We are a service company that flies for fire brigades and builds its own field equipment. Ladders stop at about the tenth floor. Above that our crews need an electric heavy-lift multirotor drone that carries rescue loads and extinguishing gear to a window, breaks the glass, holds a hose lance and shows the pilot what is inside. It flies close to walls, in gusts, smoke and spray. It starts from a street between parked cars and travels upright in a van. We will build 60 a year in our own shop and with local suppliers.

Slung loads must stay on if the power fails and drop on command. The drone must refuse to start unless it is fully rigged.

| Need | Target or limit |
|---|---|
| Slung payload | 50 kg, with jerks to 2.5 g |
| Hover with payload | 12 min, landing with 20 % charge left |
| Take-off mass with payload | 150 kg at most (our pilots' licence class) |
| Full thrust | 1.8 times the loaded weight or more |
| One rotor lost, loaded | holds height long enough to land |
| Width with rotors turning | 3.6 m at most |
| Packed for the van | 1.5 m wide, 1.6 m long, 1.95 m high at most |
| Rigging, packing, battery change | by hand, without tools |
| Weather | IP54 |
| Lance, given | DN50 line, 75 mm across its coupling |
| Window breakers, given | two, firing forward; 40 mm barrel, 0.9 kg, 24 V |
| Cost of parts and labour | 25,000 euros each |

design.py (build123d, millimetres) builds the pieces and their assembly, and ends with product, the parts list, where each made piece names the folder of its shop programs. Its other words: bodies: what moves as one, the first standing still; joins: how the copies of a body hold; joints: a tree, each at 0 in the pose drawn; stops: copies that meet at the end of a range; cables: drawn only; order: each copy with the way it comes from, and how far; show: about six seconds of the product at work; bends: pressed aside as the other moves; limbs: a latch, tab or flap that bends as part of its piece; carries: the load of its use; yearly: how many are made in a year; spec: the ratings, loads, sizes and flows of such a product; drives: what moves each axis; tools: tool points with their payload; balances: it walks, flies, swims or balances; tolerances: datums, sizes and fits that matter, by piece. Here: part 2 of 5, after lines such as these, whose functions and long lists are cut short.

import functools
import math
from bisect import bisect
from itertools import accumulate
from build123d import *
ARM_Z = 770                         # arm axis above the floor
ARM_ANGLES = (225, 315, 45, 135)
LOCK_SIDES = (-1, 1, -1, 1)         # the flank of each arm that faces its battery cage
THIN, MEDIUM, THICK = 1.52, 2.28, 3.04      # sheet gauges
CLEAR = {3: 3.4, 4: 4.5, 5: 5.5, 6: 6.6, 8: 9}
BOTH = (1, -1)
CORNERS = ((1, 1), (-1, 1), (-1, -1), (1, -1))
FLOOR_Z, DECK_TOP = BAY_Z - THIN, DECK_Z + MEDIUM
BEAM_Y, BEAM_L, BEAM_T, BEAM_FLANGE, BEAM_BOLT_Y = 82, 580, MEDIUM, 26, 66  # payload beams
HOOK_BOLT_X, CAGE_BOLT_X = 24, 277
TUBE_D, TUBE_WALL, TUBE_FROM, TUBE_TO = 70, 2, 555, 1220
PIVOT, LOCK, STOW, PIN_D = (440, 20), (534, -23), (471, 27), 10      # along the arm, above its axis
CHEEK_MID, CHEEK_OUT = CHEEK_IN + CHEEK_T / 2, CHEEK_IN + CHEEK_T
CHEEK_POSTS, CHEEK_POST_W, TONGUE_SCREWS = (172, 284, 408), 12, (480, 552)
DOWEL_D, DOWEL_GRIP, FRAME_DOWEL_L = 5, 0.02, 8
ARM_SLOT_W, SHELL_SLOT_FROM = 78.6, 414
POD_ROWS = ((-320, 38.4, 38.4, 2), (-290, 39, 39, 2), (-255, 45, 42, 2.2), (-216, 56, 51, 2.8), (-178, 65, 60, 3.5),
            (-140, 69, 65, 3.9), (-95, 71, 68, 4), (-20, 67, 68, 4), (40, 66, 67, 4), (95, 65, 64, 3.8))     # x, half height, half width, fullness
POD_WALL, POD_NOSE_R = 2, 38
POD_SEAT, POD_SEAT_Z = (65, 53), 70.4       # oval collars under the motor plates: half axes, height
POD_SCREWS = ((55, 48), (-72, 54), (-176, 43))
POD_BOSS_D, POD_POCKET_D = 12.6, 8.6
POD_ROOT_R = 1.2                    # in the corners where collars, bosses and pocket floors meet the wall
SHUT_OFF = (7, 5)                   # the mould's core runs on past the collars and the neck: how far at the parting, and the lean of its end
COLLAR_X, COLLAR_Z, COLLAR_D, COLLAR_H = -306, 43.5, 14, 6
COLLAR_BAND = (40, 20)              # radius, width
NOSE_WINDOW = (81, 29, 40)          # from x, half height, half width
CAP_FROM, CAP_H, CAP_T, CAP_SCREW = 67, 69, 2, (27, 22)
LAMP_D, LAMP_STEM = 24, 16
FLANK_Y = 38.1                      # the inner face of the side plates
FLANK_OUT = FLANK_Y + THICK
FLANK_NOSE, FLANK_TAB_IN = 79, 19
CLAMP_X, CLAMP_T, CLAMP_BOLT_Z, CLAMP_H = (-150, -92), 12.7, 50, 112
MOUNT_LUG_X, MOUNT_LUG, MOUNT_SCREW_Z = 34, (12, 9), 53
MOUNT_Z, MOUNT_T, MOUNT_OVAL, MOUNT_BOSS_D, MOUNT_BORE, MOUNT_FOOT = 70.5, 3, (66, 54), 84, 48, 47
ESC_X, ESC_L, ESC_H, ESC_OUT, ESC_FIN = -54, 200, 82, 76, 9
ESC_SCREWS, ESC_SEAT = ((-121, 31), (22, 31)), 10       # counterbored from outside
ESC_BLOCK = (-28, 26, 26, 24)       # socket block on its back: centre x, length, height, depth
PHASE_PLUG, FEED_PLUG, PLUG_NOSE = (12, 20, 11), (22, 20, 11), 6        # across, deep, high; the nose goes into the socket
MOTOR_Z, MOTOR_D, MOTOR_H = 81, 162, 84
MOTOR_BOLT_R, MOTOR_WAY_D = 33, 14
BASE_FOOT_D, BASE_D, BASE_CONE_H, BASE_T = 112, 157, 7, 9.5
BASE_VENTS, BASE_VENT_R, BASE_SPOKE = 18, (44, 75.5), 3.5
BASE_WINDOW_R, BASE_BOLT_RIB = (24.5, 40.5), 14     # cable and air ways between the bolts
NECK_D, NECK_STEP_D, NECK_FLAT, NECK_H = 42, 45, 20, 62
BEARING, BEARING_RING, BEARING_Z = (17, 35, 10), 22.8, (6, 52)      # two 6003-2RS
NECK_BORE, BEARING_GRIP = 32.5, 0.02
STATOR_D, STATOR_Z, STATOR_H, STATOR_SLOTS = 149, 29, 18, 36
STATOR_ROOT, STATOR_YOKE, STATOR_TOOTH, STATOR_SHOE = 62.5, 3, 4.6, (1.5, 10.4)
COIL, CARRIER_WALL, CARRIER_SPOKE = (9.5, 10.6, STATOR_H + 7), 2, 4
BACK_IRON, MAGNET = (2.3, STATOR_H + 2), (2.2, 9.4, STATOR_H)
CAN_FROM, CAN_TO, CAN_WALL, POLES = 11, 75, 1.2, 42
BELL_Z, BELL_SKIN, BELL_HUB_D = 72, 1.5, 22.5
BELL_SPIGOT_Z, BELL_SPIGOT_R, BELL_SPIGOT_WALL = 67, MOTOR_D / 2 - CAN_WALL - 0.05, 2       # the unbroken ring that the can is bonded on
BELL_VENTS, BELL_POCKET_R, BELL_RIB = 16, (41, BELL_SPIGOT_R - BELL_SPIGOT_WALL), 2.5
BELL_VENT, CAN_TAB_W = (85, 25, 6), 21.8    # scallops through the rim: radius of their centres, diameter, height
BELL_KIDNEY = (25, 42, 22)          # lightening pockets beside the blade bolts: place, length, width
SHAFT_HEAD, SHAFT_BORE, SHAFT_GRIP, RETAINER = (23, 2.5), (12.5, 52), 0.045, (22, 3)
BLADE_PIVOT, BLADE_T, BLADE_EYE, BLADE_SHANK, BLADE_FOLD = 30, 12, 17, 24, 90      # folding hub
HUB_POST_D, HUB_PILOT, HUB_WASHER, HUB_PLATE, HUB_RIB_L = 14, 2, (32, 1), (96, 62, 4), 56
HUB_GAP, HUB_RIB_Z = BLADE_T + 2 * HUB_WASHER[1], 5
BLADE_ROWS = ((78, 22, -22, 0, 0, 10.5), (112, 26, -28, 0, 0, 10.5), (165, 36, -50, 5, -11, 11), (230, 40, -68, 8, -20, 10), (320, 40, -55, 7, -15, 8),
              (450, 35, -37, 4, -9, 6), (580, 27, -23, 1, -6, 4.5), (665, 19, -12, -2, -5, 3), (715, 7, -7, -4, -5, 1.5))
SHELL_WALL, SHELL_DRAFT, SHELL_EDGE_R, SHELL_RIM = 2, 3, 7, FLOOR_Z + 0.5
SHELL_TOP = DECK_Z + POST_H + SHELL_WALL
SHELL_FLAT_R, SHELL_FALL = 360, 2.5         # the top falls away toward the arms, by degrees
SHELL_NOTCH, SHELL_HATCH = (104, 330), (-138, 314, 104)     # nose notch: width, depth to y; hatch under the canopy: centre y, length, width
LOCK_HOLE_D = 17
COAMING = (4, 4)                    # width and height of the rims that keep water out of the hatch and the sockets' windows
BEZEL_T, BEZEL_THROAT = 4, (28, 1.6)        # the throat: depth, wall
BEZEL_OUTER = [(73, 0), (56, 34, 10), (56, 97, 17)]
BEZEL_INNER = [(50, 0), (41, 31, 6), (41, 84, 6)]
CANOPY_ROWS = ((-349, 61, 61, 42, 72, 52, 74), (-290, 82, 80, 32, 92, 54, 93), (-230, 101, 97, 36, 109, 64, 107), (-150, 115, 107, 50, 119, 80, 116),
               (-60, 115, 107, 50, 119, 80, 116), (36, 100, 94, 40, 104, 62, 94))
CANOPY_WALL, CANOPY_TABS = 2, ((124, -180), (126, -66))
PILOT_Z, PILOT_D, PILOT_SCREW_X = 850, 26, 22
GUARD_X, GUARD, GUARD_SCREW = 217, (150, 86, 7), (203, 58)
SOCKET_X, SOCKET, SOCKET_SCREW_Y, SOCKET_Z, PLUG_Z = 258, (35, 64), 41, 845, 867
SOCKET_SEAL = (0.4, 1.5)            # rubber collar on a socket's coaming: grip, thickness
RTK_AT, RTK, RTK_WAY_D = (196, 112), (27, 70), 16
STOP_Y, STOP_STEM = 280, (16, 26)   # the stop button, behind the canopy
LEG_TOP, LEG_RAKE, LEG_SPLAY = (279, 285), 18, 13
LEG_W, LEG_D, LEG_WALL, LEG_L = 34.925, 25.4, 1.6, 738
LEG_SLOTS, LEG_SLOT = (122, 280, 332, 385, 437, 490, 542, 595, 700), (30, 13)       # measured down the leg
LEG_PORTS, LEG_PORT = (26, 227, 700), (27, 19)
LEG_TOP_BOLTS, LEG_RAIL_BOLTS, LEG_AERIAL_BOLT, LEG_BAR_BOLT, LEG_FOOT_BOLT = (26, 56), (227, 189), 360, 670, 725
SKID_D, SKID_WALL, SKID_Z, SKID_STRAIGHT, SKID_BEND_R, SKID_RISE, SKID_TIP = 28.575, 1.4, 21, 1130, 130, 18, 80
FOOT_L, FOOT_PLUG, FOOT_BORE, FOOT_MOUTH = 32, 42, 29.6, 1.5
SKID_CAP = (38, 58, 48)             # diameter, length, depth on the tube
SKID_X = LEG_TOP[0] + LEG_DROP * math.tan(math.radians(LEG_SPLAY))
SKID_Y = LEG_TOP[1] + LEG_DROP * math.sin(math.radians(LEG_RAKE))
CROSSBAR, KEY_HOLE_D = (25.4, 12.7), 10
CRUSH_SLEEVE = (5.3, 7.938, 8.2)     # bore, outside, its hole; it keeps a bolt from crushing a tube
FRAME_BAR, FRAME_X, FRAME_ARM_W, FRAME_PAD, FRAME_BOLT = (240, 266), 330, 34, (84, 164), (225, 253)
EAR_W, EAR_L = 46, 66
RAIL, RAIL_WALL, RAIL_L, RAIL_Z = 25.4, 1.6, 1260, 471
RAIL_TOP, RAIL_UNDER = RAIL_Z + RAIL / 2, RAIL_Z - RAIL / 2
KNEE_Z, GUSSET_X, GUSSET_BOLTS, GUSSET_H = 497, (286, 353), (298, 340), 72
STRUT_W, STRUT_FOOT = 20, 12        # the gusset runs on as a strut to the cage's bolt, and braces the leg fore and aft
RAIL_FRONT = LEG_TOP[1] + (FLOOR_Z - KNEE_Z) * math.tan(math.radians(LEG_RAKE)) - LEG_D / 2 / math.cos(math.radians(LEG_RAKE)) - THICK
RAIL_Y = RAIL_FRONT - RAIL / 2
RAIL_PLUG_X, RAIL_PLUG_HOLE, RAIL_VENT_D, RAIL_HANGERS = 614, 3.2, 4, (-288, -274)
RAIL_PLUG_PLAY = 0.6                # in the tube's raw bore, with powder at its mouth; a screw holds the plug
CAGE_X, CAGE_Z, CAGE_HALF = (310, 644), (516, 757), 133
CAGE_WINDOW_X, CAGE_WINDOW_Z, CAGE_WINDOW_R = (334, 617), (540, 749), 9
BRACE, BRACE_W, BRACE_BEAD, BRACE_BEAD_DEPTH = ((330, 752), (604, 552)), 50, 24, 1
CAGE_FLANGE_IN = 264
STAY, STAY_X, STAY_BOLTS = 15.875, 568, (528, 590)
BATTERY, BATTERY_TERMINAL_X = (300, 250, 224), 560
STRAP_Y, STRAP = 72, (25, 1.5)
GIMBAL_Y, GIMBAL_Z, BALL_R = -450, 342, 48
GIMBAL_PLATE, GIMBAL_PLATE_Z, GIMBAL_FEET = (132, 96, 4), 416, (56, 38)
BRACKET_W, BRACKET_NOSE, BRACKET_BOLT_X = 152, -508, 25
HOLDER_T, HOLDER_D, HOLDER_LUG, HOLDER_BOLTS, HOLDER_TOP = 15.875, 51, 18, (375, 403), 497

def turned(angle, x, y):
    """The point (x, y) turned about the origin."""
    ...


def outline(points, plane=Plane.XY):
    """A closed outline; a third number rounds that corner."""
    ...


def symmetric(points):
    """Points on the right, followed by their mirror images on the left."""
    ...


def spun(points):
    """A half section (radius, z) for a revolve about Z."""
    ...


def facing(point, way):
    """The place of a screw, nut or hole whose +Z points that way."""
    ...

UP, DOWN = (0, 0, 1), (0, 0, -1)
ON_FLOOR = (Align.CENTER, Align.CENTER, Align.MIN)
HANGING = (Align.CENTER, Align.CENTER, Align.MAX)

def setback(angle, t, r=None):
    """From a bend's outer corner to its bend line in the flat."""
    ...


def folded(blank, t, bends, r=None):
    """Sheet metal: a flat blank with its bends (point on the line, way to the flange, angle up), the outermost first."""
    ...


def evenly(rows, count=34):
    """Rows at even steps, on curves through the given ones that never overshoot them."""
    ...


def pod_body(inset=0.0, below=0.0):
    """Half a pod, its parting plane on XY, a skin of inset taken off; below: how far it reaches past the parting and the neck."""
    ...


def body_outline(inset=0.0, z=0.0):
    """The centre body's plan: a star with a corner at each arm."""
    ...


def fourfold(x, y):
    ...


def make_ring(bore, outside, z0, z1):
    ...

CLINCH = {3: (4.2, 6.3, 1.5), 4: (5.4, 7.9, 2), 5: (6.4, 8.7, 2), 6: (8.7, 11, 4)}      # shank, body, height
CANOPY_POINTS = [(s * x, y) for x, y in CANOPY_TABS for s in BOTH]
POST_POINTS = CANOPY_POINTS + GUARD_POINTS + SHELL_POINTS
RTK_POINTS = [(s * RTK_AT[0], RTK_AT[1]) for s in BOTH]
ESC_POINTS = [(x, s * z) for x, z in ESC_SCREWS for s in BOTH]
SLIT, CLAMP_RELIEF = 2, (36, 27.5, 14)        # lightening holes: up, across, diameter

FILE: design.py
def make_tube_clamp():
    """Slit collar; one bolt through both flanks draws it shut, the other bars its dowel's way out. x runs up the pod, y across it."""
    with BuildPart() as clamp:
        Box(CLAMP_H, 2 * FLANK_Y, CLAMP_T)
        Hole(TUBE_D / 2)
        with Locations(fourfold(*CLAMP_RELIEF[:2])):
            Hole(CLAMP_RELIEF[2] / 2)
        with Locations((CLAMP_H / 2, 0)):
            Box(CLAMP_H - TUBE_D + 2, SLIT, CLAMP_T, mode=Mode.SUBTRACT)
        with Locations([facing((s * CLAMP_BOLT_Z, FLANK_Y, 0), (0, 1, 0)) for s in BOTH]):
            Hole(CLEAR[5] / 2)
        with Locations(facing((-CLAMP_H / 2, 0, 0), (-1, 0, 0))):
            Hole((DOWEL_D - DOWEL_GRIP) / 2, CLAMP_H / 2)
    return clamp.part


MOTOR_BOLTS = [turned(a, MOTOR_BOLT_R, 0) for a in range(0, 360, 90)]
MOTOR_WAYS = [turned(a, MOTOR_BOLT_R, 0) for a in range(45, 360, 90)]
PHASE_WAY = MOTOR_WAYS[1]       # the one over the controller's sockets


def mount_oval():
    """Four arcs: the motor plate's flange."""
    long, short = MOUNT_OVAL
    end = 42
    side = ((long - end) ** 2 + short ** 2 - end ** 2) / (2 * (short - end))
    x, y = (long - end) * side / (side - end), (side - short) * end / (side - end)
    with BuildSketch() as oval:
        with BuildLine():
            for s in BOTH:
                ThreePointArc((s * x, -s * y), (s * long, 0), (s * x, s * y))
                ThreePointArc((s * x, s * y), (0, s * short), (-s * x, s * y))
        make_face()
    return oval.sketch


def mount_lugs():
    with BuildSketch() as lugs:
        with Locations(fourfold(MOUNT_LUG_X, FLANK_Y - MOUNT_LUG[1] / 2)):
            RectangleRounded(*MOUNT_LUG, 1.5)
    return lugs.sketch


def make_motor_plate():
    with BuildPart() as plate:
        extrude(Plane.XY.offset(MOUNT_Z) * mount_oval(), MOUNT_T)
        with Locations((0, 0, MOUNT_Z)):
            Cylinder(MOUNT_BOSS_D / 2, MOTOR_Z - MOUNT_Z, align=ON_FLOOR)
        extrude(Plane.XY.offset(MOUNT_FOOT) * mount_lugs(), MOUNT_Z - MOUNT_FOOT)
        with BuildSketch(Plane.XY.offset(MOUNT_Z)):
            Circle(MOUNT_BORE / 2)
            with Locations(MOTOR_BOLTS):
                Circle(CLEAR[6] / 2)
            with Locations(MOTOR_WAYS):
                Circle(MOTOR_WAY_D / 2)
        extrude(amount=MOTOR_Z - MOUNT_Z, mode=Mode.SUBTRACT)
        with Locations([facing((s * MOUNT_LUG_X, 0, MOUNT_SCREW_Z), (0, 1, 0)) for s in BOTH]):
            Hole(2.5)
    return plate.part


# the mouths of the sockets: the motor's under the block, the supply's at its outer end
PHASE_SOCKET = Location(Plane((ESC_BLOCK[0], ESC_BLOCK[2] / 2, -ESC_BLOCK[3] / 2 - 1), (1, 0, 0), (0, 1, 0)))
FEED_SOCKET = Location(Plane((ESC_BLOCK[0] + ESC_BLOCK[1] / 2, 0, -ESC_BLOCK[3] / 2 - 1), (0, 1, 0), (1, 0, 0)))


def keyed(across, deep, play):
    """The nose of a controller's plug, one corner cut off."""
    w, l = across / 2 - 2 + play, deep / 2 - 2 + play
    return outline([(-w, -l), (w, -l), (w, l - 3), (w - 3, l), (-w, l)])


def make_controller_plug(across, deep, high):
    with BuildPart() as plug:
        Box(across, deep, high, align=ON_FLOOR)
        chamfer(plug.edges().group_by(Axis.Z)[-1], 1)
        extrude(keyed(across, deep, 0), PLUG_NOSE, dir=DOWN)
    return plug.part


def make_speed_controller():
    """Potted controller with a pin-fin face; its back lies on XY."""
    deep, rows = ESC_OUT - FLANK_OUT, [7.4 * (k + 0.5) for k in range(-5, 5)]
    with BuildPart() as esc:
        with BuildSketch():
            with Locations((ESC_X, 0)):
                RectangleRounded(ESC_L, ESC_H, 9)
        extrude(amount=deep)
        with BuildSketch(Plane.XY.offset(deep)):
            for x, length, ys in ((ESC_X + 78, 48, rows), (ESC_X - 86, 32, rows), (ESC_X - 9, 78, [y for y in rows if abs(y) > 5])):
                with Locations([(x, y) for y in ys]):
                    Rectangle(length, 3.4)
            with Locations([(ESC_X + x, 0) for x in (55, 77, -71, -86)]):
                Rectangle(3, ESC_H)
            with Locations([(ESC_X + x, s * 26) for x in (-47, -28, -9, 10, 29) for s in BOTH]):
                Rectangle(3, 33)
        extrude(amount=-ESC_FIN, mode=Mode.SUBTRACT)
        with Locations((ESC_BLOCK[0], 0)):
            Box(*ESC_BLOCK[1:], align=HANGING)
        for at, size in ((PHASE_SOCKET, PHASE_PLUG), (FEED_SOCKET, FEED_PLUG)):
            extrude(at * keyed(*size[:2], 0.05), -PLUG_NOSE - 0.5, mode=Mode.SUBTRACT)
        with Locations([(x, y, deep) for x, y in ESC_POINTS]):
            CounterBoreHole(CLEAR[4] / 2, 4, deep - ESC_SEAT)
    return esc.part


def drafted(d, z0, z1, at, lean=1.0):
    """A round boss or core pin, d across at z0, that narrows toward z1 by its draft."""
    r, height = d / 2, abs(z1 - z0)
    return Solid.make_cone(r, r - height * math.tan(math.radians(lean)), height, Plane((*at, z0), z_dir=UP if z1 > z0 else DOWN))


def pod_seats(inset, below=0.0, beyond=0.0, draft=1):
    """The oval collars under the motor plates; their hollow runs out beyond the rim."""
    top, lean = POD_SEAT_Z + beyond, math.tan(math.radians(draft))
    with BuildPart() as seats:
        with BuildSketch(Plane.XZ):
            Ellipse(POD_SEAT[0] - inset, POD_SEAT[1] - inset)
        extrude(amount=top + 1, both=True)
        extrude(outline(symmetric([(top + below * lean, -below), (top - 60 * lean, 60)]), Plane.YZ), 80, both=True, mode=Mode.INTERSECT)
    return seats.part


def seams(solid, *kinds):
    """The edges in which faces of two kinds meet."""
    first, second = (solid.faces().filter_by(kind).edges() for kind in kinds)
    return [edge for edge in first if edge in second]


def controller_window():
    with BuildPart() as window:
        with BuildSketch(Plane.XY.offset(30)):
            with Locations((ESC_X, 0)):
                RectangleRounded(ESC_L + 1.6, ESC_H + 1.6, 9.8)
        extrude(amount=50, taper=-1)
    return window.part


def nose_window():
    """Behind the nose cap; the mould's core forms it."""
    x, high, wide = NOSE_WINDOW
    with BuildPart() as window:
        extrude(outline(symmetric([(high + 2, -5), (high, wide, 6)]), Plane.YZ.offset(x)), 30, dir=(1, 0, 0))
        split(bisect_by=Plane((x + 24, 0, 0), z_dir=(1, 0, 0.08)), keep=Keep.BOTTOM)
    return window.part


POD_SCREW_POINTS = [(x, s * z) for x, z in POD_SCREWS for s in BOTH]
COLLAR_POINTS = [(COLLAR_X, s * COLLAR_Z) for s in BOTH]


@functools.cache
def pod_skin():
    """The outside of a pod half, solid."""
    (r, wide), root = COLLAR_BAND, POD_ROWS[0][1] - 1
    with BuildPart() as band:
        revolve(outline([(COLLAR_X + s * along, up) for s, along, up in ((1, wide / 2 + 1, root), (1, wide / 2, r), (-1, wide / 2, r), (-1, wide / 2 + 1, root))]), Axis.X, 180)
    skin = pod_body().fuse(pod_seats(0), band.part, *[drafted(COLLAR_D, 0, COLLAR_H, at, 2) for at in COLLAR_POINTS]).solid()
    return skin.fillet(POD_ROOT_R, seams(skin, GeomType.BSPLINE, GeomType.EXTRUSION))


@functools.cache
def pod_room():
    """What the core forms: the hollow, less the screw bosses."""
    bosses = [drafted(POD_BOSS_D, FLANK_OUT, 80, at, -1) for at in POD_SCREW_POINTS]
    room = pod_body(POD_WALL, 1.0).fuse(pod_seats(POD_WALL, 2.0, *SHUT_OFF)).cut(*bosses).split(Plane.XY.offset(-0.5)).solid()
    room = room.fillet(POD_ROOT_R, seams(room, GeomType.BSPLINE, GeomType.CONE))
    return room.fillet(POD_ROOT_R + POD_WALL, seams(room, GeomType.BSPLINE, GeomType.EXTRUSION))


def pod_pockets():
    """What the cavity's pins form: screw pockets and holes."""
    pockets = [drafted(POD_POCKET_D, FLANK_OUT + POD_WALL, 80, at, -1) for at in POD_SCREW_POINTS]
    pockets = [pocket.fillet(POD_ROOT_R, pocket.edges().sort_by(Axis.Z)[:1]) for pocket in pockets]
    holes = [Solid.make_cylinder(CLEAR[3] / 2, 4, Plane((*at, FLANK_OUT - 0.5))) for at in POD_SCREW_POINTS]
    return pockets + holes + [drafted(CLEAR[3], -1, COLLAR_H + 1, at, -0.6) for at in COLLAR_POINTS]


def make_pod_half():
    """Both halves are alike; the parting plane lies on XY."""
    with BuildPart() as half:
        add(pod_skin())
        add(pod_room(), mode=Mode.SUBTRACT)
        add([controller_window(), nose_window()], mode=Mode.SUBTRACT)
        add(pod_pockets(), mode=Mode.SUBTRACT)
    return half.part


CAP_FACE = POD_ROWS[-1][0] + CAP_T + 0.6
CAP_SEAT = FLANK_NOSE + 7
CAP_POINTS = fourfold(*CAP_SCREW)


def make_nose_cap():
    with BuildPart() as cap:
        add(pod_body(-CAP_T - 0.3))
        add(pod_body(-0.3, 1.0), mode=Mode.SUBTRACT)
        with BuildSketch():
            with Locations((CAP_FROM + 40, 0)):
                RectangleRounded(80, CAP_H, 12)
        extrude(amount=80, mode=Mode.INTERSECT)
        with BuildSketch(Plane.YZ.offset(FLANK_NOSE)):
            with Locations([(s * CAP_SCREW[1], CAP_SCREW[0]) for s in BOTH]):
                Circle(5)
        extrude(amount=CAP_FACE - FLANK_NOSE - 1.6)
        mirror(about=Plane.XY)
        with Locations(facing((CAP_FACE - 8, 0, 0), (1, 0, 0))):
            Cylinder(LAMP_D / 2 + 1, 9, align=ON_FLOOR)
        with Locations(facing((CAP_FACE + 1, 0, 0), (1, 0, 0))):
            Hole(LAMP_STEM / 2 + 0.1)
        with Locations([facing((CAP_SEAT + 20, z, y), (1, 0, 0)) for y, z in CAP_POINTS]):
            CounterBoreHole(CLEAR[3] / 2, 3.3, 20, 30)
    return cap.part


def make_lamp():
    with BuildPart() as lamp:
        revolve(spun([(0, -22), (LAMP_STEM / 2, -22), (LAMP_STEM / 2, 0), (LAMP_D / 2, 0), (LAMP_D / 2, 8, 5), (0, 8)]), Axis.Z)
    return lamp.part


# ================================================================ motor
def sector(inner, outer, count, rib, corner):
    """One of count pockets between two radii, with ribs between them."""
    half = 180 / count
    with BuildSketch() as pocket:
        Circle(outer)
        Circle(inner, mode=Mode.SUBTRACT)
        apex = rib / 2 / math.sin(math.radians(half))
        Polygon((apex, 0), *[(apex + 2 * outer, s * 2 * outer * math.tan(math.radians(half))) for s in (-1, 1)], align=None, mode=Mode.INTERSECT)
        fillet(pocket.vertices(), corner)
    return pocket.sketch


def base_vent():
    return sector(*BASE_VENT_R, BASE_VENTS, BASE_SPOKE, 4.2)


def base_window():
    return Rot(0, 0, 45) * sector(*BASE_WINDOW_R, len(MOTOR_BOLTS), BASE_BOLT_RIB, 5)


def motor_base_section():
    seat, (low, high), neck = (BEARING[1] - BEARING_GRIP) / 2, BEARING_Z, NECK_D / 2
    return [(seat + 0.5, 0), (BASE_FOOT_D / 2, 0), (BASE_D / 2, BASE_CONE_H), (BASE_D / 2, BASE_T), (NECK_STEP_D / 2, BASE_T), (NECK_STEP_D / 2, STATOR_Z), (neck, STATOR_Z),
            (neck, NECK_H - 0.6), (neck - 0.6, NECK_H), (seat + 0.5, NECK_H), (seat, NECK_H - 0.5), (seat, high), (NECK_BORE / 2, high),
            (NECK_BORE / 2, low + BEARING[2]), (seat, low + BEARING[2]), (seat, 0.5)]


def make_motor_base():
    with BuildPart() as base:
        revolve(spun(motor_base_section()), Axis.Z)
        with BuildSketch():
            with PolarLocations(0, BASE_VENTS):
                add(base_vent())
            with Locations(MOTOR_BOLTS):
                Circle(3)
            with PolarLocations(0, len(MOTOR_BOLTS)):
                add(base_window())
        extrude(amount=BASE_T, mode=Mode.SUBTRACT)
        with Locations((NECK_FLAT + 5, 0, STATOR_Z + 0.5)):     # the flat that carries the stator's torque
            Box(10, 30, NECK_H, align=ON_FLOOR, mode=Mode.SUBTRACT)
    return base.part


def make_bearing_outer_ring():
    """With the seals, which stand back from the faces."""
    inside, outside, wide = BEARING_RING / 2 + 0.05, BEARING[1] / 2, BEARING[2]
    with BuildPart() as ring:
        revolve(spun([(inside, 0.3), (outside - 2.9, 0.3), (outside - 2.9, 0), (outside, 0), (outside, wide), (outside - 2.9, wide), (outside - 2.9, wide - 0.3), (inside, wide - 0.3)]), Axis.Z)
    return ring.part


def make_stator():
    """Wound 36-slot stator on its spoked carrier, with a flat in the bore: 470 g of iron, 300 g of copper and 80 g of aluminium."""
    tips, rim, (shoe, shoe_w) = STATOR_D / 2, STATOR_ROOT - STATOR_YOKE - CARRIER_WALL, STATOR_SHOE
    with BuildPart() as stator:
        with BuildSketch(Plane.XY.offset(STATOR_Z)):
            Circle(STATOR_ROOT)
            Circle(rim, mode=Mode.SUBTRACT)
            with PolarLocations(0, 2, start_angle=45, angular_range=180):
                Rectangle(2 * rim + 1, CARRIER_SPOKE)
            with Locations(PHASE_WAY):
                Circle(MOTOR_WAY_D / 2 + 1)
            Circle(NECK_D / 2 + CARRIER_WALL)
            with PolarLocations((STATOR_ROOT + tips) / 2 - 0.5, STATOR_SLOTS):
                Rectangle(tips - STATOR_ROOT, STATOR_TOOTH)
            with PolarLocations(tips - shoe / 2 - 0.2, STATOR_SLOTS):
                Rectangle(shoe, shoe_w)
            Circle(NECK_D / 2 + 0.02, mode=Mode.SUBTRACT)
        extrude(amount=STATOR_H)
        with Locations((NECK_FLAT + 0.85, 0, STATOR_Z + 1)):
            Box(1.6, 14, STATOR_H - 1, align=ON_FLOOR)
        with Locations((0, 0, STATOR_Z + STATOR_H / 2)), PolarLocations(STATOR_ROOT + 0.2 + COIL[0] / 2, STATOR_SLOTS):
            Box(*COIL)
    return stator.part


def make_magnet_ring():
    """Rotor can of aluminium, which grows with the bell as it warms (105 g), with its shrunk-in back iron (180 g) and 42 magnets (115 g); two tabs key it to the bell."""
    inside, middle, (iron, high) = MOTOR_D / 2 - CAN_WALL, STATOR_Z + STATOR_H / 2, BACK_IRON
    with BuildPart() as ring:
        revolve(spun([(inside, CAN_FROM), (MOTOR_D / 2, CAN_FROM), (MOTOR_D / 2, CAN_TO), (inside, CAN_TO), (inside, middle + high / 2), (inside - iron, middle + high / 2),
                      (inside - iron, middle - high / 2), (inside, middle - high / 2)]), Axis.Z)
        with Locations((0, 0, middle)), PolarLocations(inside - iron - MAGNET[0] / 2 + 0.05, POLES):
            Box(*MAGNET)
        with BuildSketch(Plane.XY.offset(CAN_TO)):
            Circle(MOTOR_D / 2)
            Circle(inside, mode=Mode.SUBTRACT)
            Rectangle(MOTOR_D + 2, CAN_TAB_W, mode=Mode.INTERSECT)
        extrude(amount=1.5)
    return ring.part


def bell_section():
    bore, spigot, foot, top = BEARING[0] / 2, BELL_SPIGOT_R, BELL_SPIGOT_Z, MOTOR_H
    return [(bore + 0.4, NECK_H), (BELL_HUB_D / 2, NECK_H), (BELL_HUB_D / 2, foot), (spigot - 0.5, foot), (spigot, foot + 0.5), (spigot, CAN_TO), (MOTOR_D / 2 - 0.5, CAN_TO),
            (MOTOR_D / 2 - 0.5, top - 1), (MOTOR_D / 2 - 1.5, top), (SHAFT_HEAD[0] / 2 + 0.25, top), (SHAFT_HEAD[0] / 2 + 0.25, top - SHAFT_HEAD[1]),
            (bore + 0.5, top - SHAFT_HEAD[1]), (bore, top - SHAFT_HEAD[1] - 0.5), (bore, NECK_H + 0.4)]


def bell_hollow():
    """Between the hub and the spigot ring."""
    with BuildSketch() as hollow:
        Circle(BELL_POCKET_R[1])
        Circle(BELL_HUB_D / 2, mode=Mode.SUBTRACT)
    return hollow.sketch


def bell_pocket():
    return sector(*BELL_POCKET_R, BELL_VENTS, BELL_RIB, 4.2)


def bell_kidney():
    with BuildSketch() as pocket:
        with Locations((0, BELL_KIDNEY[0])):
            SlotOverall(*BELL_KIDNEY[1:])
    return pocket.sketch


def make_bell():
    """Its ribs are a centrifugal fan that draws air through the stator and out at the rim."""
    with BuildPart() as bell:
        revolve(spun(bell_section()), Axis.Z)
        extrude(Plane.XY.offset(BELL_SPIGOT_Z) * bell_hollow(), BELL_Z - BELL_SPIGOT_Z, mode=Mode.SUBTRACT)
        with BuildSketch(Plane.XY.offset(BELL_Z)):
            with PolarLocations(0, BELL_VENTS):
                add(bell_pocket())
            with PolarLocations(0, 2):
                add(bell_kidney())
        extrude(amount=MOTOR_H - BELL_SKIN - BELL_Z, mode=Mode.SUBTRACT)
        with Locations((0, 0, CAN_TO)), PolarLocations(BELL_VENT[0], BELL_VENTS):
            Cylinder(BELL_VENT[1] / 2, BELL_VENT[2], align=ON_FLOOR, mode=Mode.SUBTRACT)
        with Locations([(s * BLADE_PIVOT, 0, MOTOR_H) for s in BOTH]):
            CounterBoreHole(4, HUB_POST_D / 2 + 0.05, HUB_PILOT)
    return bell.part


SHAFT_END, SHAFT_TAP = BEARING_Z[0] + 0.5, 18


def shaft_section():
    """The bell's seat is the larger, so that the bearings' seat passes through it unharmed."""
    r, seat, head, under = BEARING[0] / 2, (BEARING[0] + SHAFT_GRIP) / 2, SHAFT_HEAD[0] / 2, MOTOR_H - SHAFT_HEAD[1]
    return [(0, SHAFT_END), (r - 0.6, SHAFT_END), (r, SHAFT_END + 0.6), (r, NECK_H), (seat, NECK_H + 1), (seat, under), (head, under), (head, MOTOR_H - 0.4), (head - 0.4, MOTOR_H), (0, MOTOR_H)]


def make_motor_shaft():
    with BuildPart() as shaft:
        revolve(spun(shaft_section()), Axis.Z)
        with Locations((0, 0, MOTOR_H)):
            Hole(SHAFT_BORE[0] / 2, SHAFT_BORE[1])
        with Locations(facing((0, 0, SHAFT_END), DOWN)):
            Hole(4, SHAFT_TAP)
    return shaft.part


SLEEVE = (BEARING[0] + 0.2, 21, BEARING_Z[0] + BEARING[2], BEARING_Z[1])


def make_lead_bush():
    return make_ring(MOTOR_WAY_D - 1.7, MOTOR_WAY_D + 0.4, MOUNT_Z, MOTOR_Z + BASE_T)


def make_bearing_sleeve():
    return make_ring(*SLEEVE)


def make_retainer():
    return make_ring(CLEAR[8], RETAINER[0], BEARING_Z[0] - RETAINER[1], BEARING_Z[0])


# ================================================================ propeller
def hub_plate_outline():
    with BuildSketch() as plate:
        add(outline([(-HUB_PLATE[0] / 2, -16, 14), (0, -HUB_PLATE[1] / 2 - 3, 25), (HUB_PLATE[0] / 2, -16, 14), (HUB_PLATE[0] / 2, 16, 14), (0, HUB_PLATE[1] / 2 + 3, 25), (-HUB_PLATE[0] / 2, 16, 14)]))
    return plate.sketch


def hub_rib():
    with BuildSketch() as rib:
        SlotOverall(HUB_RIB_L, 2 * (BLADE_PIVOT - BLADE_SHANK), rotation=90)
    return rib.sketch


def make_blade_clamp():
    """Its posts are the blades' pivots and sit in the bell; the rib between them stops a folded blade."""
    with BuildPart() as clamp:
        extrude(Plane.XY.offset(HUB_GAP) * hub_plate_outline(), HUB_PLATE[2])
        extrude(Plane.XY.offset(HUB_RIB_Z) * hub_rib(), HUB_GAP - HUB_RIB_Z)
        with Locations([(s * BLADE_PIVOT, 0, -HUB_PILOT) for s in BOTH]):
            Cylinder(HUB_POST_D / 2, HUB_GAP + HUB_PILOT, align=ON_FLOOR)
            Hole(CLEAR[8] / 2)
    return clamp.part


def aerofoil(r, lead, trail, lead_z, trail_z, thick, hand):
    nose, tail = Vector(r - BLADE_PIVOT, hand * lead, lead_z), Vector(r - BLADE_PIVOT, hand * trail, trail_z)
    camber = min(0.03 * (lead - trail), 0.4 * (lead_z - trail_z))
    stations = (0.015, 0.07, 0.2, 0.4, 0.62, 0.82, 1)
    half = [thick * (1.48 * s ** 0.5 - 0.63 * s - 1.76 * s ** 2 + 1.42 * s ** 3 - 0.51 * s ** 4) + 0.3 * s for s in stations]
    skins = [[nose + (tail - nose) * s + Vector(0, 0, side * h + 4 * camber * s * (1 - s)) for s, h in zip(stations, half)] for side in BOTH]
    points = [*reversed(skins[0]), nose, *skins[1]]
    return Wire([Edge.make_spline(points, parameters=list(range(len(points)))), Edge.make_line(points[-1], points[0])])


def make_blade(hand):
    """Carbon blade about its pivot; hand 1 turns anticlockwise seen from above."""
    # The hands alternate within each pair and from arm to arm, as an X8 needs them for yaw
    shank_to = BLADE_ROWS[0][0] - BLADE_PIVOT + 6
    with BuildPart() as blade:
        with BuildSketch():
            Circle(BLADE_EYE)
            add(outline([(0, -BLADE_EYE + 2), (16, -BLADE_SHANK, 6), (shank_to, -BLADE_SHANK, 5), (shank_to, BLADE_SHANK, 5), (16, BLADE_SHANK, 6), (0, BLADE_EYE - 2)]))
        extrude(amount=BLADE_T / 2, both=True)
        add(Solid.make_loft([aerofoil(*row, hand) for row in evenly(BLADE_ROWS, 16)]))
        Hole(HUB_POST_D / 2 + 0.05)
    return blade.part


# ================================================================ shell, canopy and what stands on them
SHELL_WINDOWS = [((0, SHELL_HATCH[0]), SHELL_HATCH[2], SHELL_HATCH[1], 20), *[((s * SOCKET_X, 0), SOCKET[0] + 2, SOCKET[1] + 2, 5) for s in BOTH]]


@functools.cache
def shell_body(inset=0.0, below=0.0):
    """The shell as a solid, a skin of inset taken off, reaching below its rim by so much."""
    lean, fall, top = math.tan(math.radians(SHELL_DRAFT)), math.tan(math.radians(SHELL_FALL)), SHELL_TOP - inset
    with BuildPart() as body:
        loft([body_outline(inset + (z - FLOOR_Z) * lean, z) for z in (SHELL_RIM - below, top + 1)], ruled=True)
        revolve(spun([(0, FLOOR_Z - 30), (620, FLOOR_Z - 30), (620, top - (620 - SHELL_FLAT_R) * fall), (SHELL_FLAT_R, top, 300), (0, top)]), Axis.Z, mode=Mode.INTERSECT)
        walls = [f for f in body.faces() if f.bounding_box().size.Z > 50]
        fillet([e for f in walls for e in f.edges() if e.bounding_box().min.Z > ARM_Z], SHELL_EDGE_R - inset)
        for at, w, l, r in SHELL_WINDOWS:
            wide, high = COAMING[0] - inset * math.tan(math.radians(22.5)), COAMING[1]
            for z, out in ((-1, wide + high + 1), (high, wide)):
                with BuildSketch(Plane((*at, top + z))):
                    RectangleRounded(w + 2 * out, l + 2 * out, r + out)
            loft(ruled=True)
    return body.part


def shell_cutouts():
    with BuildSketch() as cutouts:
        with PolarLocations(SHELL_SLOT_FROM + 100, 4, start_angle=45):
            RectangleRounded(200, ARM_SLOT_W, 10)
        with Locations((0, -SHELL_NOTCH[1] - 30)):
            RectangleRounded(SHELL_NOTCH[0], 60, 10)
        for at, *size in SHELL_WINDOWS:
            with Locations(at):
                RectangleRounded(*size)
    return cutouts.sketch


def lock_axis(angle, side, r, z):
    return Axis((*turned(angle, r, side * 82), ARM_Z + z), (*turned(angle, 0, -side), 0))


LOCK_HOLES = [facing(axis.position, -axis.direction) for axis in [lock_axis(*arm, *LOCK) for arm in zip(ARM_ANGLES, LOCK_SIDES)]]
STOW_HOLES = [facing(*shell_body().find_intersection_points(lock_axis(*arm, *STOW))[0]) for arm in zip(ARM_ANGLES, LOCK_SIDES)]     # square to the flank, for a grommet
RTK_STEM = 12
SHELL_HOLES = {CLEAR[4]: POST_POINTS, RTK_STEM + 0.5: RTK_POINTS, STOP_STEM[0] + 0.5: [(0, STOP_Y)]}


def make_shell():
    with BuildPart() as shell:
        add(shell_body())
        add(shell_body(SHELL_WALL, 1.0), mode=Mode.SUBTRACT)
        extrude(Plane.XY.offset(FLOOR_Z - 1) * shell_cutouts(), 110, mode=Mode.SUBTRACT)
        for d, points in SHELL_HOLES.items():
            with Locations([(x, y, SHELL_TOP + 1) for x, y in points]):
                Hole(d / 2, 6)
        with Locations(LOCK_HOLES + [at * Pos(0, 0, 5) for at in STOW_HOLES]):
            Hole(LOCK_HOLE_D / 2, 25)
    return shell.part


def seal_blank():
    """Bonded on a coaming, it hugs the socket that comes through."""
    (_, w, l, r), rim, grip = SHELL_WINDOWS[-1], COAMING[0], SOCKET_SEAL[0]
    with BuildSketch() as blank:
        RectangleRounded(w + 2 * rim, l + 2 * rim, r + rim)
        RectangleRounded(SOCKET[0] - 2 * grip, SOCKET[1] - 2 * grip, 4 - grip, mode=Mode.SUBTRACT)
    return blank.sketch


def make_socket_seal():
    with BuildPart() as seal:
        extrude(seal_blank(), SOCKET_SEAL[1])
    return seal.part


def make_stop_button():
    r, tail = STOP_STEM[0] / 2, STOP_STEM[1]
    with BuildPart() as button:
        revolve(spun([(0, -tail), (r - 1, -tail), (r - 1, -13), (r, -13), (r, 0), (11, 0), (11, 6), (7, 6), (7, 12), (16, 13), (16, 19, 4), (0, 22)]), Axis.Z)
    return button.part


def make_bezel():
    """Frame round the radar window; its back lies on XY, and its throat reaches to the nose panel."""
    ((toe, _), knee, top), (depth, wall) = BEZEL_INNER, BEZEL_THROAT
    with BuildPart() as bezel:
        extrude(outline(symmetric(BEZEL_OUTER)), BEZEL_T)
        chamfer([e for e in bezel.edges().group_by(Axis.Z)[-1] if e.center().Y > 1], 2)
        extrude(outline(symmetric([(toe + wall - 0.5, THIN + 1.8), (knee[0] + wall, knee[1], 6), (top[0] + wall, top[1] + wall, 7)])), depth, dir=DOWN)
        extrude(outline(symmetric([(toe, -1), knee, top])), depth, both=True, mode=Mode.SUBTRACT)
    return bezel.part


def canopy_section(x, foot, neck, neck_z, cap, cap_z, top, inset):
    low = -1 if inset else 0
    side = [(foot - inset, low), (neck - inset, neck_z + inset / 3, 5 + inset), (cap - inset, cap_z + inset / 3, 7 - inset), (cap - inset, top - inset, 9 - inset)]
    return outline(symmetric(side), Plane.YZ.offset(x))


def canopy_body(inset=0.0):
    rows = [list(row) for row in CANOPY_ROWS]
    rows[0][0] += inset
    rows[-1][0] -= inset
    return Solid.make_loft([canopy_section(*row, inset).wire() for row in evenly(rows, 9)])


CANOPY_TAB_T, PILOT_BOSS = 5, 10


def make_canopy():
    """Radio-transparent housing over the autopilot; its foot lies on XY, and x runs aft."""
    nose, _, _, neck_z, cap, _, top = CANOPY_ROWS[0]
    lens = PILOT_Z - SHELL_TOP
    with BuildPart() as canopy:
        add(canopy_body())
        with BuildSketch():
            with Locations([(y, x - math.copysign(10, x)) for x, y in CANOPY_POINTS]):
                SlotOverall(36, 16, rotation=90)
            with Locations([(y, x) for x, y in CANOPY_POINTS]):
                Circle(CLEAR[4] / 2, mode=Mode.SUBTRACT)
        extrude(amount=CANOPY_TAB_T)
        add(canopy_body(CANOPY_WALL), mode=Mode.SUBTRACT)
        with BuildSketch(Plane.ZY.offset(-nose)):       # the cap's brow
            with Locations(((neck_z + 5 + top - 1) / 2, 0)):
                RectangleRounded(top - neck_z - 6, 2 * cap - 3, 6)
        extrude(amount=4, taper=15)
        with Locations([facing((nose + CANOPY_WALL, s * PILOT_SCREW_X, lens), (1, 0, 0)) for s in BOTH]):
            Cylinder(4, PILOT_BOSS, align=ON_FLOOR)
            Cylinder(1.2, PILOT_BOSS, align=ON_FLOOR, mode=Mode.SUBTRACT)
        with Locations(facing((nose, 0, lens), (-1, 0, 0))):
            Hole(PILOT_D / 2 + 0.3, 5)
    return canopy.part

def make_pilot_camera():
    """Its flange's front lies on XY, the lens toward -Z."""
    reach = PILOT_BOSS + CANOPY_WALL
    with BuildPart() as camera:
        revolve(spun([(0, 2 - reach), (7, 1.5 - reach), (9.5, 1.5 - reach), (10.5, -reach - 1), (PILOT_D / 2, -reach - 1), (PILOT_D / 2, 0), (0, 0)]), Axis.Z)
        with BuildSketch():
            RectangleRounded(2 * PILOT_SCREW_X + 9, 30, 4)
            with Locations([(s * PILOT_SCREW_X, 0) for s in BOTH]):
                Circle(1.6, mode=Mode.SUBTRACT)
        extrude(amount=2)
        Box(30, 30, 20, align=ON_FLOOR)
    return camera.part


def make_guard():
    """Fin that shields the battery plug; its foot reaches inward, toward -X."""
    length, high, thick = GUARD
    with BuildPart() as guard:
        extrude(outline([(-length / 2, 0), (length / 2, 0), (length / 2 - 12, high, 22), (12 - length / 2, high, 22)], Plane.YZ), thick / 2, both=True)
        fillet([e for e in guard.edges() if e.center().Z > 1 and e.bounding_box().size.X < 1], 2)
        with BuildSketch():
            with Locations((-11, 0)):
                RectangleRounded(22, length - 14, 3)
            with Locations([(GUARD_SCREW[0] - GUARD_X, s * GUARD_SCREW[1]) for s in BOTH]):
                Circle(CLEAR[4] / 2, mode=Mode.SUBTRACT)
        extrude(amount=CANOPY_TAB_T)
        with BuildSketch(Plane.YZ.offset(-thick / 2)):
            with Locations((0, high / 2 + 2)):
                RectangleRounded(length - 44, high - 26, 14)
        extrude(amount=thick - 2.5, mode=Mode.SUBTRACT)
    return guard.part


def make_rtk_antenna():
    with BuildPart() as antenna:
        revolve(spun([(0, -11), (RTK_STEM / 2, -11), (RTK_STEM / 2, 0), (RTK[0] / 2, 0), (RTK[0] / 2, RTK[1], 3), (0, RTK[1])]), Axis.Z)
    return antenna.part


def plug_nose(play):
    """The keyed nose of the battery plug."""
    w, l = SOCKET[0] / 2 - 5 + play, SOCKET[1] / 2 - 6 + play
    return outline([(-w, -l), (w, -l), (w, l - 7), (w - 7, l), (-w, l)])


def make_battery_socket():
    """Finger-safe panel socket; its flange lies on the deck. Plus is the pole beside the key, toward +Y; the data pins lie between the poles."""
    high = SOCKET_Z - DECK_TOP
    with BuildPart() as socket:
        with BuildSketch():
            RectangleRounded(*SOCKET, 4)
        extrude(amount=high)
        with BuildSketch():
            SlotOverall(2 * SOCKET_SCREW_Y + 12, 22, rotation=90)
            with Locations([(0, s * SOCKET_SCREW_Y) for s in BOTH]):
                Circle(CLEAR[4] / 2, mode=Mode.SUBTRACT)
        extrude(amount=4)
        with BuildSketch():
            RectangleRounded(SOCKET[0] - 5, SOCKET[1] - 5, 4)
        extrude(amount=-32)
        extrude(Plane.XY.offset(high - 18) * plug_nose(0.05), 18, mode=Mode.SUBTRACT)
    return socket.part


def make_battery_plug():
    with BuildPart() as plug:
        with BuildSketch():
            RectangleRounded(*SOCKET, 4)
        extrude(amount=PLUG_Z - SOCKET_Z)
        chamfer(plug.edges().group_by(Axis.Z)[-1], 1.5)
        extrude(plug_nose(0), -17.5)
    return plug.part


# ================================================================ landing gear; a leg runs down -Z from its top, +Y faces the aircraft's middle
def leg_place(hand):
    """The front leg on the right (1) or left (-1); the rear legs are these, turned half round."""
    return Pos(0, -LEG_TOP[1], FLOOR_Z) * Rot(-LEG_RAKE, 0, 0) * Pos(hand * LEG_TOP[0], 0, 0) * Rot(0, -hand * LEG_SPLAY, 0)


LEG_SLEEVED_BOLTS = (LEG_TOP_BOLTS[1], LEG_RAIL_BOLTS[1], LEG_AERIAL_BOLT, LEG_BAR_BOLT)
LEG_INNER_BOLTS = (LEG_TOP_BOLTS[0], LEG_RAIL_BOLTS[0])


def make_leg(hand):
    with BuildPart() as leg:
        with BuildSketch(Plane.XY.offset(20)):
            Rectangle(LEG_W, LEG_D)
            Rectangle(LEG_W - 2 * LEG_WALL, LEG_D - 2 * LEG_WALL, mode=Mode.SUBTRACT)
        extrude(amount=-LEG_L - 20)
        split(bisect_by=Plane(leg_place(hand).inverse() * Pos(0, 0, FLOOR_Z)), keep=Keep.BOTTOM)
        with BuildSketch(Plane.XZ):
            with Locations([(0, -s) for s in LEG_SLOTS]):
                SlotOverall(*LEG_SLOT, rotation=90)
            with Locations([(0, -s) for s in LEG_INNER_BOLTS]):
                Circle(CLINCH[6][0] / 2)
        extrude(amount=-LEG_D, mode=Mode.SUBTRACT)
        with BuildSketch(Plane.XZ):
            with Locations([(0, -s) for s in LEG_PORTS]):
                SlotOverall(*LEG_PORT, rotation=90)
        extrude(amount=LEG_D, mode=Mode.SUBTRACT)
        with Locations([facing((0, LEG_D / 2, -s), (0, 1, 0)) for s in LEG_SLEEVED_BOLTS]):
            CounterBoreHole(CLEAR[5] / 2, CRUSH_SLEEVE[2] / 2, 3)
        with Locations(facing((0, 0, -LEG_FOOT_BOLT), (0, 1, 0))):
            Hole(CLEAR[5] / 2)
    return leg.part


def make_crush_sleeve():
    return make_ring(*CRUSH_SLEEVE[:2], LEG_WALL - LEG_D, 0)


def make_leg_right():
    return make_leg(1)


def make_leg_left():
    return make_leg(-1)


def make_foot(hand):
    """Ring round the skid, whose axis is Y, with a plug for the leg."""
    leg = Pos(-hand * SKID_X, SKID_Y, -SKID_Z) * leg_place(hand)
    with BuildPart() as foot:
        with BuildSketch(Plane(leg * Pos(0, 0, -LEG_L))):
            RectangleRounded(LEG_W - 2 * LEG_WALL - 0.4, LEG_D - 2 * LEG_WALL - 0.4, 2)
        extrude(amount=FOOT_PLUG - 14)
        chamfer(foot.faces().sort_by(Axis.Z)[-1].edges(), 1)
        with BuildSketch(Plane(leg * Pos(0, 0, -LEG_L))):
            RectangleRounded(LEG_W - 1, LEG_D - 1, 2)
        extrude(amount=-22, taper=5)
        Cylinder(SKID_Z, FOOT_L, rotation=(90, 0, 0))
        with Locations(facing((0, 0, 0), (0, 1, 0))):
            Hole(FOOT_BORE / 2)
        chamfer([e for e in foot.edges().filter_by(GeomType.CIRCLE) if abs(e.radius - FOOT_BORE / 2) < 0.01], FOOT_MOUTH)
        with Locations([facing((s * (SKID_Z - 1.5), 0, 0), (s, 0, 0)) for s in BOTH]):
            Cylinder(7, 3, align=ON_FLOOR, mode=Mode.SUBTRACT)
        with Locations(facing((0, 0, 0), (1, 0, 0)), leg * facing((0, 0, -LEG_FOOT_BOLT), (0, 1, 0))):
            Hole(CLEAR[5] / 2)
    return foot.part


def make_foot_right():
    return make_foot(1)


def make_foot_left():
    return make_foot(-1)


def skid_end():
    """Centre of the tube's rear end (y, z), from the middle of the skid."""
    a = math.radians(SKID_RISE)
    return SKID_STRAIGHT / 2 + SKID_BEND_R * math.sin(a) + SKID_TIP * math.cos(a), SKID_BEND_R * (1 - math.cos(a)) + SKID_TIP * math.sin(a)


def make_skid():
    y, z = skid_end()
    corner = SKID_STRAIGHT / 2 + SKID_BEND_R * math.tan(math.radians(SKID_RISE / 2))
    with BuildPart() as skid:
        with BuildLine() as path:
            FilletPolyline((0, -y, z), (0, -corner, 0), (0, corner, 0), (0, y, z), radius=SKID_BEND_R)
        with BuildSketch(Plane((0, -y, z), z_dir=(0, y - corner, -z))):
            Circle(SKID_D / 2)
            Circle(SKID_D / 2 - SKID_WALL, mode=Mode.SUBTRACT)
        sweep(path=path.line)
        with Locations([facing((0, s * SKID_Y, 0), (1, 0, 0)) for s in BOTH]):
            Hole(CLEAR[5] / 2)
    return skid.part


def make_skid_cap():
    """The tube's end lies on XY; the rubber grips it."""
    (d, length, depth), bore = SKID_CAP, 0.97 * SKID_D / 2
    with BuildPart() as cap:
        revolve(spun([(bore, -depth), (d / 2 - 1.5, -depth), (d / 2, -depth + 6, 6), (d / 2 - 0.6, length - depth, 13), (0, length - depth), (0, 4), (bore - 4, 4), (bore - 4, 0), (bore, 0)]), Axis.Z)
    return cap.part


CROSSBAR_BOLT_X = LEG_TOP[0] + LEG_BAR_BOLT * math.sin(math.radians(LEG_SPLAY))
CROSSBAR_END = CROSSBAR_BOLT_X + 15


def make_crossbar():
    with BuildPart() as bar:
        with BuildSketch(Plane.YZ):
            Rectangle(CROSSBAR[1], CROSSBAR[0])
            Rectangle(CROSSBAR[1] - 2 * RAIL_WALL, CROSSBAR[0] - 2 * RAIL_WALL, mode=Mode.SUBTRACT)
        extrude(amount=CROSSBAR_END + 10, both=True)
        for s in BOTH:
            split(bisect_by=Plane((s * CROSSBAR_END, 0, 0), z_dir=(s, 0, math.tan(math.radians(LEG_SPLAY)))), keep=Keep.BOTTOM)
        with Locations([facing((s * CROSSBAR_BOLT_X, -CROSSBAR[1] / 2, 0), (0, -1, 0)) for s in BOTH]):
            CounterBoreHole(CLEAR[5] / 2, KEY_HOLE_D / 2, 3)
    return bar.part


EAR_ANGLE = 90 - LEG_RAKE
EAR_CORNER = LEG_TOP[1] - LEG_D / 2 / math.cos(math.radians(LEG_RAKE))
EAR_LINE = EAR_CORNER - setback(EAR_ANGLE, THICK)
FRAME_BENDS = [((0, s * EAR_LINE), (0, s), -EAR_ANGLE) for s in BOTH]


def down_leg(s):
    """A point s down the right leg's inner face: its x, and how far it lies along that face from the floor plate."""
    x, drop = turned(LEG_SPLAY, 0, -s)
    return LEG_TOP[0] + x, LEG_D / 2 * math.tan(math.radians(LEG_RAKE)) - drop


def gear_frame_blank():
    """Cross under the floor that joins the hook to the four legs."""
    flat = EAR_LINE - setback(EAR_ANGLE, THICK)
    x, ear_x = LEG_TOP[0], down_leg(EAR_L)[0]
    ear = [(x - EAR_W / 2, FRAME_BAR[1] - 1), (x + EAR_W / 2, FRAME_BAR[1] - 1), (x + EAR_W / 2, flat + 12), (ear_x + 16, flat + EAR_L + 4, 6), (ear_x - 16, flat + EAR_L + 4, 6), (x - EAR_W / 2, flat + 12)]
    cheek = turned(45, CHEEK_POSTS[-1], -CHEEK_MID)
    with BuildSketch() as blank:
        with Locations([(0, s * sum(FRAME_BAR) / 2) for s in BOTH]):
            RectangleRounded(2 * FRAME_X, FRAME_BAR[1] - FRAME_BAR[0], 6)
        for s in BOTH:
            Rectangle(2 * (FRAME_BAR[0] + 10) * math.sqrt(2), FRAME_ARM_W, rotation=s * 45)
        RectangleRounded(*FRAME_PAD, 8)
        for sx, sy in CORNERS:
            add(outline([(sx * p[0], sy * p[1], *p[2:]) for p in ear]))
        with Locations(fourfold(*cheek) + fourfold(*FRAME_BOLT) + fourfold(HOOK_BOLT_X, BEAM_BOLT_Y)):
            Circle(CLEAR[5] / 2, mode=Mode.SUBTRACT)
        for s, d in zip(LEG_TOP_BOLTS, (6, 5)):
            with Locations(fourfold(down_leg(s)[0], flat + down_leg(s)[1])):
                Circle(CLEAR[d] / 2, mode=Mode.SUBTRACT)
    return blank.sketch


def make_gear_frame():
    with BuildPart() as frame:
        add(folded(gear_frame_blank(), THICK, FRAME_BENDS))
    return frame.part


# from the gusset's top on the leg to the heel of the strut's foot, under the cage's lip
STRUT_RUN = RAIL_FRONT + THICK - GUSSET_H * math.sin(math.radians(LEG_RAKE)) - BEAM_BOLT_Y - STRUT_FOOT
STRUT_RISE = FLOOR_Z - THIN - KNEE_Z - GUSSET_H * math.cos(math.radians(LEG_RAKE))
STRUT_ANGLE = math.degrees(math.atan2(STRUT_RUN, STRUT_RISE))
GUSSET_ANGLES = (LEG_RAKE, STRUT_ANGLE - LEG_RAKE, 90 - STRUT_ANGLE)
GUSSET_BACKS = [setback(angle, THICK) for angle in GUSSET_ANGLES]
GUSSET_LINES = list(accumulate((-GUSSET_BACKS[0], GUSSET_H - sum(GUSSET_BACKS[:2]), math.hypot(STRUT_RUN, STRUT_RISE) - sum(GUSSET_BACKS[1:]))))
GUSSET_BENDS = [((0, line), (0, 1), -angle) for line, angle in zip(GUSSET_LINES, GUSSET_ANGLES)][::-1]


def gusset_blank(hand):
    """Joins a leg to a rail and to the body: y = 0 is the knee, the part below it lies on the rail."""
    knee = (FLOOR_Z - KNEE_Z) / math.cos(math.radians(LEG_RAKE))
    flat = lambda s: (down_leg(s)[0], knee - down_leg(s)[1] - 2 * GUSSET_BACKS[0])
    (inner, outer), foot, half = GUSSET_X, RAIL_UNDER - KNEE_Z, STRUT_W / 2
    top_x, top, heel = outer - 18 - GUSSET_H * math.tan(math.radians(LEG_SPLAY)), GUSSET_LINES[1] + 6, GUSSET_LINES[2] - 6
    bolt_y = GUSSET_LINES[2] - GUSSET_BACKS[2] + STRUT_FOOT
    points = [(inner, foot, 3), (outer, foot, 3), (outer, 2), (top_x + 16, top - 12), (top_x + 16, top), (top_x + half - 6, top + 36), (CAGE_BOLT_X + half, heel), (CAGE_BOLT_X + half, bolt_y + 9, 4),
              (CAGE_BOLT_X - half, bolt_y + 9, 4), (CAGE_BOLT_X - half, heel), (top_x - half - 6, top + 36), (top_x - 16, top), (top_x - 16, top - 12), (top_x - 9, 28), (inner, 2)]
    with BuildSketch() as blank:
        add(outline([(hand * p[0], *p[1:]) for p in points[::hand]]))
        with Locations([(hand * x, RAIL_Z - KNEE_Z) for x in GUSSET_BOLTS] + [(hand * CAGE_BOLT_X, bolt_y)]):
            Circle(CLEAR[5] / 2, mode=Mode.SUBTRACT)
        for s, d in zip(LEG_RAIL_BOLTS, (6, 5)):
            with Locations((hand * flat(s)[0], flat(s)[1])):
                Circle(CLEAR[d] / 2, mode=Mode.SUBTRACT)
    return blank.sketch


def make_gusset(hand):
    with BuildPart() as gusset:
        add(folded(gusset_blank(hand), THICK, GUSSET_BENDS))
    return gusset.part


def make_gusset_right():
    return make_gusset(1)


def make_gusset_left():
    return make_gusset(-1)


def square_tube(size, length):
    with BuildSketch(Plane.YZ.offset(-length / 2)) as section:
        Rectangle(size, size)
        Rectangle(size - 2 * RAIL_WALL, size - 2 * RAIL_WALL, mode=Mode.SUBTRACT)
    return section.sketch


RAIL_SIDE_BOLTS = [s * x for x in GUSSET_BOLTS + HOLDER_BOLTS for s in BOTH]


def make_cross_rail():
    with BuildPart() as rail:
        extrude(square_tube(RAIL, RAIL_L), RAIL_L)
        with Locations([facing((x, -RAIL / 2, 0), (0, -1, 0)) for x in RAIL_SIDE_BOLTS]):
            CounterBoreHole(CLEAR[5] / 2, CRUSH_SLEEVE[2] / 2, 3)
        with Locations([(x, 0, RAIL / 2) for x in RAIL_HANGERS]):
            CounterBoreHole(CLEAR[4] / 2, KEY_HOLE_D / 2, 3)
        with Locations([(s * BRACKET_BOLT_X, 0) for s in BOTH]):
            Hole(CLEAR[4] / 2)
        with Locations([facing((s * RAIL_PLUG_X, -RAIL / 2, 0), (0, -1, 0)) for s in BOTH]):
            Hole(RAIL_PLUG_HOLE / 2, 3)
    return rail.part


SIDE_RAIL_L = 2 * RAIL_Y - RAIL
STAY_L = CAGE_Z[1] - RAIL_TOP
STAY_Y = CAGE_HALF + MEDIUM + STAY / 2


def make_side_rail():
    with BuildPart() as rail:
        extrude(square_tube(RAIL, SIDE_RAIL_L), SIDE_RAIL_L)
        with Locations(facing((0, 0, -RAIL / 2), DOWN)):      # vent for welding
            Hole(RAIL_VENT_D / 2, 3)
    return rail.part


STAY_HOLES = [z - RAIL_TOP - STAY_L / 2 for z in (RAIL_TOP + 8, *STAY_BOLTS)]       # the lowest is a drain


def make_stay():
    with BuildPart() as stay:
        extrude(square_tube(STAY, STAY_L), STAY_L)
        with Locations([facing((x, 0, 0), (0, 1, 0)) for x in STAY_HOLES]):
            Hole(CLEAR[5] / 2)
    return stay.part


def make_rail_plug():
    inside = RAIL - 2 * RAIL_WALL - RAIL_PLUG_PLAY
    with BuildPart() as plug:
        Box(inside, inside, 24, align=HANGING)
        Box(inside - 10, inside - 10, 24, align=HANGING, mode=Mode.SUBTRACT)
        Box(RAIL, RAIL, 2, align=ON_FLOOR)
        with Locations(facing((0, 0, RAIL_PLUG_X - RAIL_L / 2), (0, 1, 0))):
            Hole(1.1)
    return plug.part


# ================================================================ battery cages; x as on the right side
TRAY_S = setback(90, THIN)
TRAY_INNER, TRAY_OUTER = CAGE_X[0] + TRAY_S, CAGE_X[1] - TRAY_S
TRAY_LIP = TRAY_INNER - (FLOOR_Z - CAGE_Z[0]) + 2 * TRAY_S
TRAY_BENDS = [((TRAY_LIP, 0), (-1, 0), -90), ((TRAY_INNER, 0), (-1, 0), 90), ((TRAY_OUTER, 0), (1, 0), 90)]
BATTERY_X = sum(CAGE_X) / 2


def tray_blank():
    """Floor, outer wall, and inner wall with a lip that is bolted under the body."""
    lip = lambda x: TRAY_LIP + TRAY_S - (CAGE_X[0] + THIN - x)
    left, right = lip(CAGE_FLANGE_IN), TRAY_OUTER - TRAY_S + CAGE_Z[1] - CAGE_Z[0]
    with BuildSketch() as blank:
        with Locations(((left + right) / 2, 0)):
            RectangleRounded(right - left, 2 * CAGE_HALF, 2)
        for a, b in ((TRAY_LIP, TRAY_INNER), (TRAY_OUTER, right + 6)):
            with Locations([((a + b) / 2, s * 60) for s in BOTH]):
                RectangleRounded(b - a - 46, 102, 12, mode=Mode.SUBTRACT)
        with Locations([(BATTERY_X + s * 76, 0) for s in BOTH]):
            RectangleRounded(132, 96, 12, mode=Mode.SUBTRACT)
        with Locations([(BATTERY_X + x, y) for x, y in fourfold(BATTERY[0] / 2, STRAP_Y)]):
            RectangleRounded(6, STRAP[0] + 4, 2, mode=Mode.SUBTRACT)
        with Locations([(BATTERY_X, s * STRAP_Y) for s in BOTH]):
            Circle(CLINCH[5][0] / 2, mode=Mode.SUBTRACT)
        with Locations([(lip(CAGE_BOLT_X), s * BEAM_BOLT_Y) for s in BOTH]):
            Circle(CLEAR[5] / 2 + 0.5, mode=Mode.SUBTRACT)
    return blank.sketch


def make_cage_tray():
    with BuildPart() as tray:
        add(folded(tray_blank(), THIN, TRAY_BENDS))
    return tray.part


def cage_end_blank(hand):
    """A frame with a diagonal brace; x and y are the aircraft's x and z."""
    (x0, x1), (z0, z1), (a, b) = CAGE_WINDOW_X, CAGE_WINDOW_Z, [(hand * x, z) for x, z in BRACE]
    with BuildSketch() as windows:
        with Locations((hand * (x0 + x1) / 2, (z0 + z1) / 2)):
            Rectangle(x1 - x0, z1 - z0)
        SlotCenterPoint(a, (2 * b[0] - a[0], 2 * b[1] - a[1]), BRACE_W, mode=Mode.SUBTRACT)
        fillet(windows.vertices(), CAGE_WINDOW_R)
    with BuildSketch() as blank:
        with Locations((hand * BATTERY_X, sum(CAGE_Z) / 2)):
            RectangleRounded(CAGE_X[1] - CAGE_X[0], CAGE_Z[1] - CAGE_Z[0], 2)
        add(windows.sketch, mode=Mode.SUBTRACT)
        with Locations([(hand * STAY_X, z) for z in STAY_BOLTS]):
            Circle(CLEAR[5] / 2, mode=Mode.SUBTRACT)
    return blank.sketch


def brace_bead(hand):
    (ax, az), (bx, bz) = BRACE
    with BuildSketch() as bead:
        SlotCenterPoint((hand * (ax + bx + 28) / 2, (az + bz - 20) / 2), (hand * bx, bz), BRACE_BEAD)
    return bead.sketch


def make_cage_end(hand):
    with BuildPart() as end:
        extrude(cage_end_blank(hand), MEDIUM, dir=UP)
        extrude(Plane.XY.offset(MEDIUM) * brace_bead(hand), BRACE_BEAD_DEPTH, dir=DOWN, mode=Mode.SUBTRACT)
    return end.part


def make_cage_end_right():
    return make_cage_end(1)


def make_cage_end_left():
    return make_cage_end(-1)


def make_battery():
    """Cased pack, standing on XY, with a grip and the gland block of its leads on top."""
    with BuildPart() as pack:
        Box(*BATTERY, align=ON_FLOOR)
        fillet(pack.edges(), 8)
        with Locations((BATTERY_TERMINAL_X - BATTERY_X, 0, BATTERY[2])):
            Box(44, 70, 10, align=ON_FLOOR)
        with Locations((-30, 0, BATTERY[2])):
            Box(130, 80, 30, align=HANGING, mode=Mode.SUBTRACT)
            Box(130, 22, 9, align=HANGING)
        Box(30, BATTERY[1], 6, align=ON_FLOOR, mode=Mode.SUBTRACT)
    return pack.part


def make_strap():
    """Webbing round the pack, through the slots and under the tray's floor."""
    half, high, t = BATTERY[0] / 2, BATTERY[2], STRAP[1]
    with BuildPart() as strap:
        extrude(outline(symmetric([(half + t, -THIN - t, t), (half + t, high + t, 8 + t)]), Plane.XZ), STRAP[0] / 2, both=True)
        extrude(outline(symmetric([(half, -THIN), (half, high, 8)]), Plane.XZ), STRAP[0] / 2, both=True, mode=Mode.SUBTRACT)
        with Locations((0, 0, -THIN)):
            Hole(CLEAR[5] / 2, t)
    return strap.part


# ================================================================ nose equipment
GIMBAL_POINTS = [(x, GIMBAL_Y + y) for x, y in fourfold(*GIMBAL_FEET)]
INSERT = (5, 8)
